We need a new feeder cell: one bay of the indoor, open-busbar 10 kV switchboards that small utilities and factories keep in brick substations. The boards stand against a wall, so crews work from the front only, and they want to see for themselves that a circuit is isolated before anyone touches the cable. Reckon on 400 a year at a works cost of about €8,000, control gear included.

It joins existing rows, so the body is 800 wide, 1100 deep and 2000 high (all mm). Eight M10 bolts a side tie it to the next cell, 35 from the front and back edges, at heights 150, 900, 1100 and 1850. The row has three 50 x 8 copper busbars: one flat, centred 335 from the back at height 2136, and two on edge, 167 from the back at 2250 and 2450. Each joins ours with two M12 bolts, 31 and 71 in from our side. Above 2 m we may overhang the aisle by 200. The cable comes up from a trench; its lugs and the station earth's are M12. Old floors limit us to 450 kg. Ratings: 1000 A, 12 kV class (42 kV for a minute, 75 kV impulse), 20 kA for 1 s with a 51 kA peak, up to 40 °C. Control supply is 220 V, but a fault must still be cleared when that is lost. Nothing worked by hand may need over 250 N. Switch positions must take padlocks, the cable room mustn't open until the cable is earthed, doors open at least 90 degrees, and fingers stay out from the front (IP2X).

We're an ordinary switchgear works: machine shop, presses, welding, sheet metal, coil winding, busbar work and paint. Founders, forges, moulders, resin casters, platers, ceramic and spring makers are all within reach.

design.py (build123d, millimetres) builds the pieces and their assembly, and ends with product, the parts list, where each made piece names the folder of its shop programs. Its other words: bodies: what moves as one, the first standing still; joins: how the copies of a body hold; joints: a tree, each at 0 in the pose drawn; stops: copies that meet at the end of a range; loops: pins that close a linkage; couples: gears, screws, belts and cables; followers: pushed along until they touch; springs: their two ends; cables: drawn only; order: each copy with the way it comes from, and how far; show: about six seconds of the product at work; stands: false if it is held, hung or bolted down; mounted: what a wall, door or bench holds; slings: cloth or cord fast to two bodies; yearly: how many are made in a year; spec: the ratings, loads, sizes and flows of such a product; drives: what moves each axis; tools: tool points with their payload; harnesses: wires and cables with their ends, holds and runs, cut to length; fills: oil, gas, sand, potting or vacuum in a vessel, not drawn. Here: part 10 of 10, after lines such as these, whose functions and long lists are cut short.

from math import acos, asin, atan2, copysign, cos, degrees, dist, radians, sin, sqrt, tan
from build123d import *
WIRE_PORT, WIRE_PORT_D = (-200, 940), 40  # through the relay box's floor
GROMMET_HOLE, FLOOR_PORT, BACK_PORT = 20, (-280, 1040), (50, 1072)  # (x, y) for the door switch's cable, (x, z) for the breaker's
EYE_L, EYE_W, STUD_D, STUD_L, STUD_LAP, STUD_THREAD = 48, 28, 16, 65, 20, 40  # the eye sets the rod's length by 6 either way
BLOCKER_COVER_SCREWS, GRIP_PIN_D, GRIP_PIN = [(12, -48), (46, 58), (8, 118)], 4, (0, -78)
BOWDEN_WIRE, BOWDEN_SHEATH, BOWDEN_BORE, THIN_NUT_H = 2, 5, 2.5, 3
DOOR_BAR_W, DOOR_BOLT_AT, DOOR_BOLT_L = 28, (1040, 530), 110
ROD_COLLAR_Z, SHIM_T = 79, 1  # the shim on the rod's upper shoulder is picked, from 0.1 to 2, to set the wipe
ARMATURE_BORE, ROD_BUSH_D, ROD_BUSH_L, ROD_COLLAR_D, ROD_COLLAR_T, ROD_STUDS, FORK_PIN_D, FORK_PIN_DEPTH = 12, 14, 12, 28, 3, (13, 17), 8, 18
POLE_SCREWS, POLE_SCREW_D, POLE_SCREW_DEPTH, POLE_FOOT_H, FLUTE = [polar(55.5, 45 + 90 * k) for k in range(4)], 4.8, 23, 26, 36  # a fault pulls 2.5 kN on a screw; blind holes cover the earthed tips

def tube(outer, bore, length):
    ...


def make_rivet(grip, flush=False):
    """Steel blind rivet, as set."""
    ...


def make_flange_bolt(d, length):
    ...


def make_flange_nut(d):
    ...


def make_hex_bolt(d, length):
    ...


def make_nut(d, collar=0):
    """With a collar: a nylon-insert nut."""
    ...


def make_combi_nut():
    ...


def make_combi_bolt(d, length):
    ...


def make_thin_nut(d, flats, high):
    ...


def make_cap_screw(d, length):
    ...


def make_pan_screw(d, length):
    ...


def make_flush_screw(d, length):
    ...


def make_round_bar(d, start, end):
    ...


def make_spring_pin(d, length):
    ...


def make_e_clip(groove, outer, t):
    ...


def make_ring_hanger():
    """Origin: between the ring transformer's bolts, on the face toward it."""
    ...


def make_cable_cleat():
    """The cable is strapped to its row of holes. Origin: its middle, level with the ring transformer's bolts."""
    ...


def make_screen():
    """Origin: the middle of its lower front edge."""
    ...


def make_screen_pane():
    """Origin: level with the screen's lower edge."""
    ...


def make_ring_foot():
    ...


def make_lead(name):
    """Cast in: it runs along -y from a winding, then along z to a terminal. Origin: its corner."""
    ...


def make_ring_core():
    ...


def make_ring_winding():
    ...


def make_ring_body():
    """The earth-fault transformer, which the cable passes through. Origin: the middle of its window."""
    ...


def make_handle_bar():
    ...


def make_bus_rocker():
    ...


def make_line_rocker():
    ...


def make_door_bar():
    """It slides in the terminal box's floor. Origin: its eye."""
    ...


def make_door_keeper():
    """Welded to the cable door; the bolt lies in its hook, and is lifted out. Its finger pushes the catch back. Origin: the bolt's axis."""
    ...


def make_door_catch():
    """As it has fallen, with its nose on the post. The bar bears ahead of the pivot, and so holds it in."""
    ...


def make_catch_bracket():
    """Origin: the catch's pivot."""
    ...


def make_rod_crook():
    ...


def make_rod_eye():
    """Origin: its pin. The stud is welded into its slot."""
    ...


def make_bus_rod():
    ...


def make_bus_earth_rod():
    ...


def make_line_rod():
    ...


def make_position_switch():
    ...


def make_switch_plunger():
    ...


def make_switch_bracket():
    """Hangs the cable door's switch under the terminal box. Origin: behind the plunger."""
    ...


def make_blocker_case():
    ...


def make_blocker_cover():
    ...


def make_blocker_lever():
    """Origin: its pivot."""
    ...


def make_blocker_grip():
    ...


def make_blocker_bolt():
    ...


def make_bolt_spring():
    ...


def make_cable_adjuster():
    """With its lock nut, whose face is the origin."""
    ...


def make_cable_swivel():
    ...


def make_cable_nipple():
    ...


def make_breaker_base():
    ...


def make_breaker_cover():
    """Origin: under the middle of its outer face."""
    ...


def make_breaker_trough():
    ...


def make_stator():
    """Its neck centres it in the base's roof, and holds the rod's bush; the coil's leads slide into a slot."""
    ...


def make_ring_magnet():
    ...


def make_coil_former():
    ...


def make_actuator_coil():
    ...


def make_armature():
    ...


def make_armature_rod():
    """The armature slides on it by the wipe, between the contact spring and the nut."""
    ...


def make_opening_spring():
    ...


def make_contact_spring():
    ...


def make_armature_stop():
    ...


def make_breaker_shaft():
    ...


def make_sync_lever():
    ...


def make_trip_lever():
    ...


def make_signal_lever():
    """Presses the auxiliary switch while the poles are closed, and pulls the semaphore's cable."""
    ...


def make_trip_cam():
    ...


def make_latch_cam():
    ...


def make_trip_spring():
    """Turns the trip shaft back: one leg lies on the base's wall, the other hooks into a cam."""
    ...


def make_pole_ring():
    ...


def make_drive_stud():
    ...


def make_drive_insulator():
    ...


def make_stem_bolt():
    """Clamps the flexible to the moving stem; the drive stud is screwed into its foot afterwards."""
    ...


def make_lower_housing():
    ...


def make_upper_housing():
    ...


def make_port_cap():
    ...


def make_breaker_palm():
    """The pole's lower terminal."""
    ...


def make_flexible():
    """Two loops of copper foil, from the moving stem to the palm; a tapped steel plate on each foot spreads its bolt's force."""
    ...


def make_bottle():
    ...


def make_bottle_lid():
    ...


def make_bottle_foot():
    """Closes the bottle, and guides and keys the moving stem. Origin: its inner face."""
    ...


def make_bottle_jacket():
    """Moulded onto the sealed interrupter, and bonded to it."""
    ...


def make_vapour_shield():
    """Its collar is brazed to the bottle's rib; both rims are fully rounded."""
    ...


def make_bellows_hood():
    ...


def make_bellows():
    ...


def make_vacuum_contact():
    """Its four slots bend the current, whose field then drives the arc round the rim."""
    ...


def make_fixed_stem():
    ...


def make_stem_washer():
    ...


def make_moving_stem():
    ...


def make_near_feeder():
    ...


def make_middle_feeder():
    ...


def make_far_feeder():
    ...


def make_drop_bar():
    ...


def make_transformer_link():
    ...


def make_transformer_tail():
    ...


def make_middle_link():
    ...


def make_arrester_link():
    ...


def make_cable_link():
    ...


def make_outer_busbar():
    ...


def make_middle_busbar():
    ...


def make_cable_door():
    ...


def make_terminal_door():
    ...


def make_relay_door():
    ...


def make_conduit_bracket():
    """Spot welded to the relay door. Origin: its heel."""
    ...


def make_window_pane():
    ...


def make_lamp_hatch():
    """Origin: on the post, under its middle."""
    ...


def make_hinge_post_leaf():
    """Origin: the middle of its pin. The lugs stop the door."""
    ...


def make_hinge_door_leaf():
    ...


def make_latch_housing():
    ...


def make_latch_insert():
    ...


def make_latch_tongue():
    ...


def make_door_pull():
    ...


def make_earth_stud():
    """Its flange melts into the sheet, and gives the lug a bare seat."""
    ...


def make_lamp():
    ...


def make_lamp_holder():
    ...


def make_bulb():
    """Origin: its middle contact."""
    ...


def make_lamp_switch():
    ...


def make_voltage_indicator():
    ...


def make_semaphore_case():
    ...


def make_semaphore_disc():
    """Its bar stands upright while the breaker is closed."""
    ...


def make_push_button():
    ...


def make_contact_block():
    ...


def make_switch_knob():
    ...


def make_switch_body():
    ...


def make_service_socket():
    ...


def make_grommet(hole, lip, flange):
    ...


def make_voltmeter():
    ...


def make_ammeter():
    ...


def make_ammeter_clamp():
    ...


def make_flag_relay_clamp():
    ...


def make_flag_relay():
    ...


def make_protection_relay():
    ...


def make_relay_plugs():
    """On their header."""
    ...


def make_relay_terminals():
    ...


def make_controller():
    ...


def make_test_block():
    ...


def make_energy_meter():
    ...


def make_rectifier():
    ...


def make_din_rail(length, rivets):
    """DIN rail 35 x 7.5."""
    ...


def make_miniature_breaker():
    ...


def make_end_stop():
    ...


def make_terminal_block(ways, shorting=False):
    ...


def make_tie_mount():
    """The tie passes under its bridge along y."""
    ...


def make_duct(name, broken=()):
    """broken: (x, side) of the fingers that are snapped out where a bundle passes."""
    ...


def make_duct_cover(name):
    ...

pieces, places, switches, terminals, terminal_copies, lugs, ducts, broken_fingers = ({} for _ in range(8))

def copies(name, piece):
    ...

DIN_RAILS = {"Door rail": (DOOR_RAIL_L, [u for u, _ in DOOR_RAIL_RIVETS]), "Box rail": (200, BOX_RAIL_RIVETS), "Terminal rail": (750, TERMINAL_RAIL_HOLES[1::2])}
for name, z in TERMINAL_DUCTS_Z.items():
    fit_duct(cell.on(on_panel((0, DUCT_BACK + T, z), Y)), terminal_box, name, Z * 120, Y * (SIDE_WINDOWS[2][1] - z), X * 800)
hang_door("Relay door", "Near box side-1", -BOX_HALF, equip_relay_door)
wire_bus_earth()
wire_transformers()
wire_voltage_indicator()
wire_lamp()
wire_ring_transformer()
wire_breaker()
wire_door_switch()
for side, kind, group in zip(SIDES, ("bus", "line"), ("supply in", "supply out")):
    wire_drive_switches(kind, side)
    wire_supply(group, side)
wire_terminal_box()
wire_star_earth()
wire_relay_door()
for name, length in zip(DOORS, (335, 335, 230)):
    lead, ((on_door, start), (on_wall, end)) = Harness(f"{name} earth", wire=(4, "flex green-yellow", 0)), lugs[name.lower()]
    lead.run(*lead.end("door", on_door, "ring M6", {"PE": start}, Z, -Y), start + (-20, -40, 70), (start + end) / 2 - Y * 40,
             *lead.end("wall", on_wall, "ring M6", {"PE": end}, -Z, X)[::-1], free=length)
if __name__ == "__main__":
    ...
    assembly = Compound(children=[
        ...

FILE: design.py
        *copies("Stud M16x65", make_round_bar(STUD_D, -STUD_L, 0)),  # Stud M16x65
        *copies("Line rocker", make_line_rocker()),  # Line rocker
        *copies("Main handle bar", make_handle_bar()),  # Main handle bar
        *copies("Line rod", make_line_rod()),  # Line rod
        *copies("Bus rocker", make_bus_rocker()),  # Bus rocker
        *copies("Bus rod", make_bus_rod()),  # Bus rod
        *copies("Rod crook", make_rod_crook()),  # Rod crook
        *copies("Rod eye", make_rod_eye()),  # Rod eye
        *copies("Bus earth rod", make_bus_earth_rod()),  # Bus earth rod
        *copies("Position switch", make_position_switch()),  # Position switch
        *copies("Switch plunger", make_switch_plunger()),  # Switch plunger
        *copies("Twin switch", make_position_switch()),  # Twin switch
        *copies("Twin switch plunger", make_switch_plunger()),  # Twin switch plunger
        *copies("Switch bracket", make_switch_bracket()),  # Switch bracket
        *copies("Pan screw M4x8", make_pan_screw(4, 8)),  # Pan screw M4x8
        *copies("Breaker base", make_breaker_base()),  # Breaker base
        *copies("Breaker shaft", make_breaker_shaft()),  # Breaker shaft
        *copies("Sync lever", make_sync_lever()),  # Sync lever
        *copies("Trip lever", make_trip_lever()),  # Trip lever
        *copies("Signal lever", make_signal_lever()),  # Signal lever
        *copies("Trip cam", make_trip_cam()),  # Trip cam
        *copies("Latch cam", make_latch_cam()),  # Latch cam
        *copies("Stator", make_stator()),  # Stator
        *copies("Coil former", make_coil_former()),  # Coil former
        *copies("Actuator coil", make_actuator_coil()),  # Actuator coil
        *copies("Rod bush", tube(ROD_BUSH_D, ARMATURE_BORE, ROD_BUSH_L)),  # Rod bush
        *copies("Pole ring", make_pole_ring()),  # Pole ring
        *copies("Flush screw M5x12", make_flush_screw(5, 12)),  # Flush screw M5x12
        *copies("Drive stud", make_drive_stud()),  # Drive stud
        *copies("Drive insulator", make_drive_insulator()),  # Drive insulator
        *copies("Armature rod", make_armature_rod()),  # Armature rod
        *copies("Contact spring", make_contact_spring()),  # Contact spring
        *copies("Opening spring", make_opening_spring()),  # Opening spring
        *copies("Armature", make_armature()),  # Armature
        *copies("Ring magnet", make_ring_magnet()),  # Ring magnet
        *copies("Grooved pin 8x24", make_round_bar(FORK_PIN_D, 0, 24)),  # Grooved pin 8x24
        *copies("Rivet grip 5", make_rivet(5)),  # Rivet grip 5
        *copies("Flange bolt M6x12", make_flange_bolt(6, 12)),  # Flange bolt M6x12
        *copies("Lock nut M10", make_nut(10, 3)),  # Lock nut M10
        *copies("Armature stop", make_armature_stop()),  # Armature stop
        *copies("Cap screw M6x12", make_cap_screw(6, 12)),  # Cap screw M6x12
        *copies("Lower housing", make_lower_housing()),  # Lower housing
        *copies("Breaker palm", make_breaker_palm()),  # Breaker palm
        *copies("Port cap", make_port_cap()),  # Port cap
        *copies("Flange bolt M5x16", make_flange_bolt(5, 16)),  # Flange bolt M5x16
        *copies("Tapping screw 4.2x32", make_pan_screw(4.2, 32)),  # Tapping screw 4.2x32
        *copies("Tapping screw 4.8x25", make_pan_screw(POLE_SCREW_D, 25)),  # Tapping screw 4.8x25
        *copies("Tapping screw 4.2x13", make_pan_screw(4.2, 13)),  # Tapping screw 4.2x13
        *copies("Flexible", make_flexible()),  # Flexible
        *copies("Stem bolt", make_stem_bolt()),  # Stem bolt
        *copies("Combi bolt M8x25", make_combi_bolt(8, 25)),  # Combi bolt M8x25
        *copies("Wipe shim", tube(16, 10.1, SHIM_T)),  # Wipe shim
        *copies("Flange bolt M6x16", make_flange_bolt(6, 16)),  # Flange bolt M6x16
        *copies("Bottle foot", make_bottle_foot()),  # Bottle foot
        *copies("Bellows", make_bellows()),  # Bellows
        *copies("Moving stem", make_moving_stem()),  # Moving stem
        *copies("Bellows hood", make_bellows_hood()),  # Bellows hood
        *copies("Vacuum contact", make_vacuum_contact()),  # Vacuum contact
        *copies("Bottle", make_bottle()),  # Bottle
        *copies("Bottle jacket", make_bottle_jacket()),  # Bottle jacket
        *copies("Stem washer", make_stem_washer()),  # Stem washer
        *copies("Combi bolt M10x30", make_combi_bolt(10, 30)),  # Combi bolt M10x30
        *copies("Combi bolt M10x20", make_combi_bolt(10, 20)),  # Combi bolt M10x20
        *copies("Combi bolt M10x25", make_combi_bolt(10, 25)),  # Combi bolt M10x25
        *copies("Fixed stem", make_fixed_stem()),  # Fixed stem
        *copies("Bottle lid", make_bottle_lid()),  # Bottle lid
        *copies("Vapour shield", make_vapour_shield()),  # Vapour shield
        *copies("Upper housing", make_upper_housing()),  # Upper housing
        *copies("Breaker cover", make_breaker_cover()),  # Breaker cover
        *copies("Breaker trough", make_breaker_trough()),  # Breaker trough
        *copies("Blocker case", make_blocker_case()),  # Blocker case
        *copies("Blocker lever", make_blocker_lever()),  # Blocker lever
        *copies("Blocker grip", make_blocker_grip()),  # Blocker grip
        *copies("Blocker bolt", make_blocker_bolt()),  # Blocker bolt
        *copies("Bolt spring", make_bolt_spring()),  # Bolt spring
        *copies("Cable adjuster", make_cable_adjuster()),  # Cable adjuster
        *copies("Thin nut M6", make_thin_nut(6, 10, THIN_NUT_H)),  # Thin nut M6
        *copies("Cable swivel", make_cable_swivel()),  # Cable swivel
        *copies("Clip 4", make_e_clip(4, 9, 0.7)),  # Clip 4
        *copies("Cable nipple", make_cable_nipple()),  # Cable nipple
        *copies("Blocker cover", make_blocker_cover()),  # Blocker cover
        *copies("Grooved pin 8x16", make_round_bar(FORK_PIN_D, 0, 16)),  # Grooved pin 8x16
        *copies("Spring pin 4x20", make_spring_pin(GRIP_PIN_D, 20)),  # Spring pin 4x20
        *copies("Pan screw M4x12", make_pan_screw(4, 12)),  # Pan screw M4x12
        *copies("Trip spring", make_trip_spring()),  # Trip spring
        *copies("Semaphore case", make_semaphore_case()),  # Semaphore case
        *copies("Semaphore disc", make_semaphore_disc()),  # Semaphore disc
        *copies("Door bar", make_door_bar()),  # Door bar
        *copies("Door keeper", make_door_keeper()),  # Door keeper
        *copies("Catch bracket", make_catch_bracket()),  # Catch bracket
        *copies("Door catch", make_door_catch()),  # Door catch
        *copies("Hex bolt M10x110", make_hex_bolt(10, DOOR_BOLT_L)),  # Hex bolt M10x110
        *copies("Voltage indicator", make_voltage_indicator()),  # Voltage indicator
        *copies("Lamp hatch", make_lamp_hatch()),  # Lamp hatch
        *copies("Lamp switch", make_lamp_switch()),  # Lamp switch
        *copies("Lamp holder", make_lamp_holder()),  # Lamp holder
        *copies("Bulb", make_bulb()),  # Bulb
        *copies("Flange bolt M5x10", make_flange_bolt(5, 10)),  # Flange bolt M5x10
        *copies("Outer busbar", make_outer_busbar()),  # Outer busbar
        *copies("Middle busbar", make_middle_busbar()),  # Middle busbar
        *copies("Far feeder", make_far_feeder()),  # Far feeder
        *copies("Flange bolt M10x30", make_flange_bolt(10, 30)),  # Flange bolt M10x30
        *copies("Combi nut", make_combi_nut()),  # Combi nut
        *copies("Drop bar", make_drop_bar()),  # Drop bar
        *copies("Flange bolt M10x35", make_flange_bolt(10, 35)),  # Flange bolt M10x35
        *copies("Transformer tail", make_transformer_tail()),  # Transformer tail
        *copies("Transformer link", make_transformer_link()),  # Transformer link
        *copies("Arrester link", make_arrester_link()),  # Arrester link
        *copies("Flange bolt M6x10", make_flange_bolt(6, 10)),  # Flange bolt M6x10
        *copies("Flange bolt M10x40", make_flange_bolt(10, 40)),  # Flange bolt M10x40
        *copies("Cable link", make_cable_link()),  # Cable link
        *copies("Middle feeder", make_middle_feeder()),  # Middle feeder
        *copies("Middle link", make_middle_link()),  # Middle link
        *copies("Near feeder", make_near_feeder()),  # Near feeder
        *copies("Box rail", make_din_rail(*DIN_RAILS["Box rail"])),  # Box rail
        *copies("Terminal block 26 ways", make_terminal_block(26)),  # Terminal block 26 ways
        *copies("Earthing terminal block 13 ways", make_terminal_block(13)),  # Earthing terminal block 13 ways
        *copies("Rivet grip 3", make_rivet(3)),  # Rivet grip 3
        *copies("Terminal block 2 ways", make_terminal_block(2)),  # Terminal block 2 ways
        *copies("Terminal block 3 ways", make_terminal_block(3)),  # Terminal block 3 ways
        *copies("Shorting terminal block 2 ways", make_terminal_block(2, shorting=True)),  # Shorting terminal block 2 ways
        *copies("Shorting terminal block 4 ways", make_terminal_block(4, shorting=True)),  # Shorting terminal block 4 ways
        *copies("Terminal block 6 ways", make_terminal_block(6)),  # Terminal block 6 ways
        *copies("Terminal rail", make_din_rail(*DIN_RAILS["Terminal rail"])),  # Terminal rail
        *copies("Terminal duct", make_duct("Terminal duct", broken_fingers["Terminal duct"])),  # Terminal duct
        *copies("Terminal duct cover", make_duct_cover("Terminal duct")),  # Terminal duct cover
        *copies("Cable door", make_cable_door()),  # Cable door
        *copies("Earth stud", make_earth_stud()),  # Earth stud
        *copies("Flange nut M6", make_flange_nut(6)),  # Flange nut M6
        *copies("Latch housing", make_latch_housing()),  # Latch housing
        *copies("Latch insert", make_latch_insert()),  # Latch insert
        *copies("Panel nut", make_thin_nut(22, 27, 6)),  # Panel nut
        *copies("Latch tongue", make_latch_tongue()),  # Latch tongue
        *copies("Window pane", make_window_pane()),  # Window pane
        *copies("Door pull", make_door_pull()),  # Door pull
        *copies("Hinge post leaf", make_hinge_post_leaf()),  # Hinge post leaf
        *copies("Hinge door leaf", make_hinge_door_leaf()),  # Hinge door leaf
        *copies("Rivet grip 8", make_rivet(8)),  # Rivet grip 8
        *copies("Terminal door", make_terminal_door()),  # Terminal door
        *copies("Relay door", make_relay_door()),  # Relay door
        *copies("Conduit bracket", make_conduit_bracket()),  # Conduit bracket
        *copies("Push button", make_push_button()),  # Push button
        *copies("Switch knob", make_switch_knob()),  # Switch knob
        *copies("Service socket", make_service_socket()),  # Service socket
        *copies("Flag relay", make_flag_relay()),  # Flag relay
        *copies("Ammeter", make_ammeter()),  # Ammeter
        *copies("Voltmeter", make_voltmeter()),  # Voltmeter
        *copies("Protection relay", make_protection_relay()),  # Protection relay
        *copies("Energy meter", make_energy_meter()),  # Energy meter
        *copies("Grommet", make_grommet(GROMMET_HOLE, 2.5, 2)),  # Grommet
        *copies("Large grommet", make_grommet(WIRE_PORT_D, 4, 2.2)),  # Large grommet
        *copies("Yellow lamp", make_lamp()),  # Yellow lamp
        *copies("Green lamp", make_lamp()),  # Green lamp
        *copies("Red lamp", make_lamp()),  # Red lamp
        *copies("Nut M4", make_nut(4)),  # Nut M4
        *copies("Contact block", make_contact_block()),  # Contact block
        *copies("Switch body", make_switch_body()),  # Switch body
        *copies("Flag relay clamp", make_flag_relay_clamp()),  # Flag relay clamp
        *copies("Ammeter clamp", make_ammeter_clamp()),  # Ammeter clamp
        *copies("Relay plugs", make_relay_plugs()),  # Relay plugs
        *copies("Relay terminals", make_relay_terminals()),  # Relay terminals
        *copies("Controller", make_controller()),  # Controller
        *copies("Test block", make_test_block()),  # Test block
        *copies("Rectifier", make_rectifier()),  # Rectifier
        *copies("Clinch stud M4x10", make_round_bar(4, 0, 10)),  # Clinch stud M4x10
        *copies("End stop", make_end_stop()),  # End stop
        *copies("Door rail", make_din_rail(*DIN_RAILS["Door rail"])),  # Door rail
        *copies("Miniature breaker", make_miniature_breaker()),  # Miniature breaker
        *copies("Short duct", make_duct("Short duct", broken_fingers["Short duct"])),  # Short duct
        *copies("Short duct cover", make_duct_cover("Short duct")),  # Short duct cover
        *copies("Lamp duct", make_duct("Lamp duct", broken_fingers["Lamp duct"])),  # Lamp duct

        *copies("Lamp duct cover", make_duct_cover("Lamp duct")),  # Lamp duct cover
        *copies("Button duct", make_duct("Button duct", broken_fingers["Button duct"])),  # Button duct
        *copies("Button duct cover", make_duct_cover("Button duct")),  # Button duct cover
        *copies("Field duct", make_duct("Field duct", broken_fingers["Field duct"])),  # Field duct
        *copies("Field duct cover", make_duct_cover("Field duct")),  # Field duct cover
        *copies("Upright duct", make_duct("Upright duct", broken_fingers["Upright duct"])),  # Upright duct
        *copies("Upright duct cover", make_duct_cover("Upright duct")),  # Upright duct cover
        *copies("Wide duct", make_duct("Wide duct", broken_fingers["Wide duct"])),  # Wide duct
        *copies("Wide duct cover", make_duct_cover("Wide duct")),  # Wide duct cover
        *copies("Open duct", make_duct("Open duct", broken_fingers["Open duct"])),  # Open duct
        *copies("Tie mount", make_tie_mount()),  # Tie mount
        *copies("Screen pane", make_screen_pane()),  # Screen pane
        *copies("Screen", make_screen()),  # Screen
        *copies("Ring hanger", make_ring_hanger()),  # Ring hanger
        *copies("Tapping screw 6.3x16", make_pan_screw(6.3, 16)),  # Tapping screw 6.3x16
        *copies("Cable cleat", make_cable_cleat()),  # Cable cleat
        *copies("Ring core", make_ring_core()),  # Ring core
        *copies("Ring winding", make_ring_winding()),  # Ring winding
        *copies("Ring foot", make_ring_foot()),  # Ring foot
        *copies("Ring start lead", make_lead("Ring start lead")),  # Ring start lead
        *copies("Ring end lead", make_lead("Ring end lead")),  # Ring end lead
        *copies("Ring body", make_ring_body()),  # Ring body
    ])
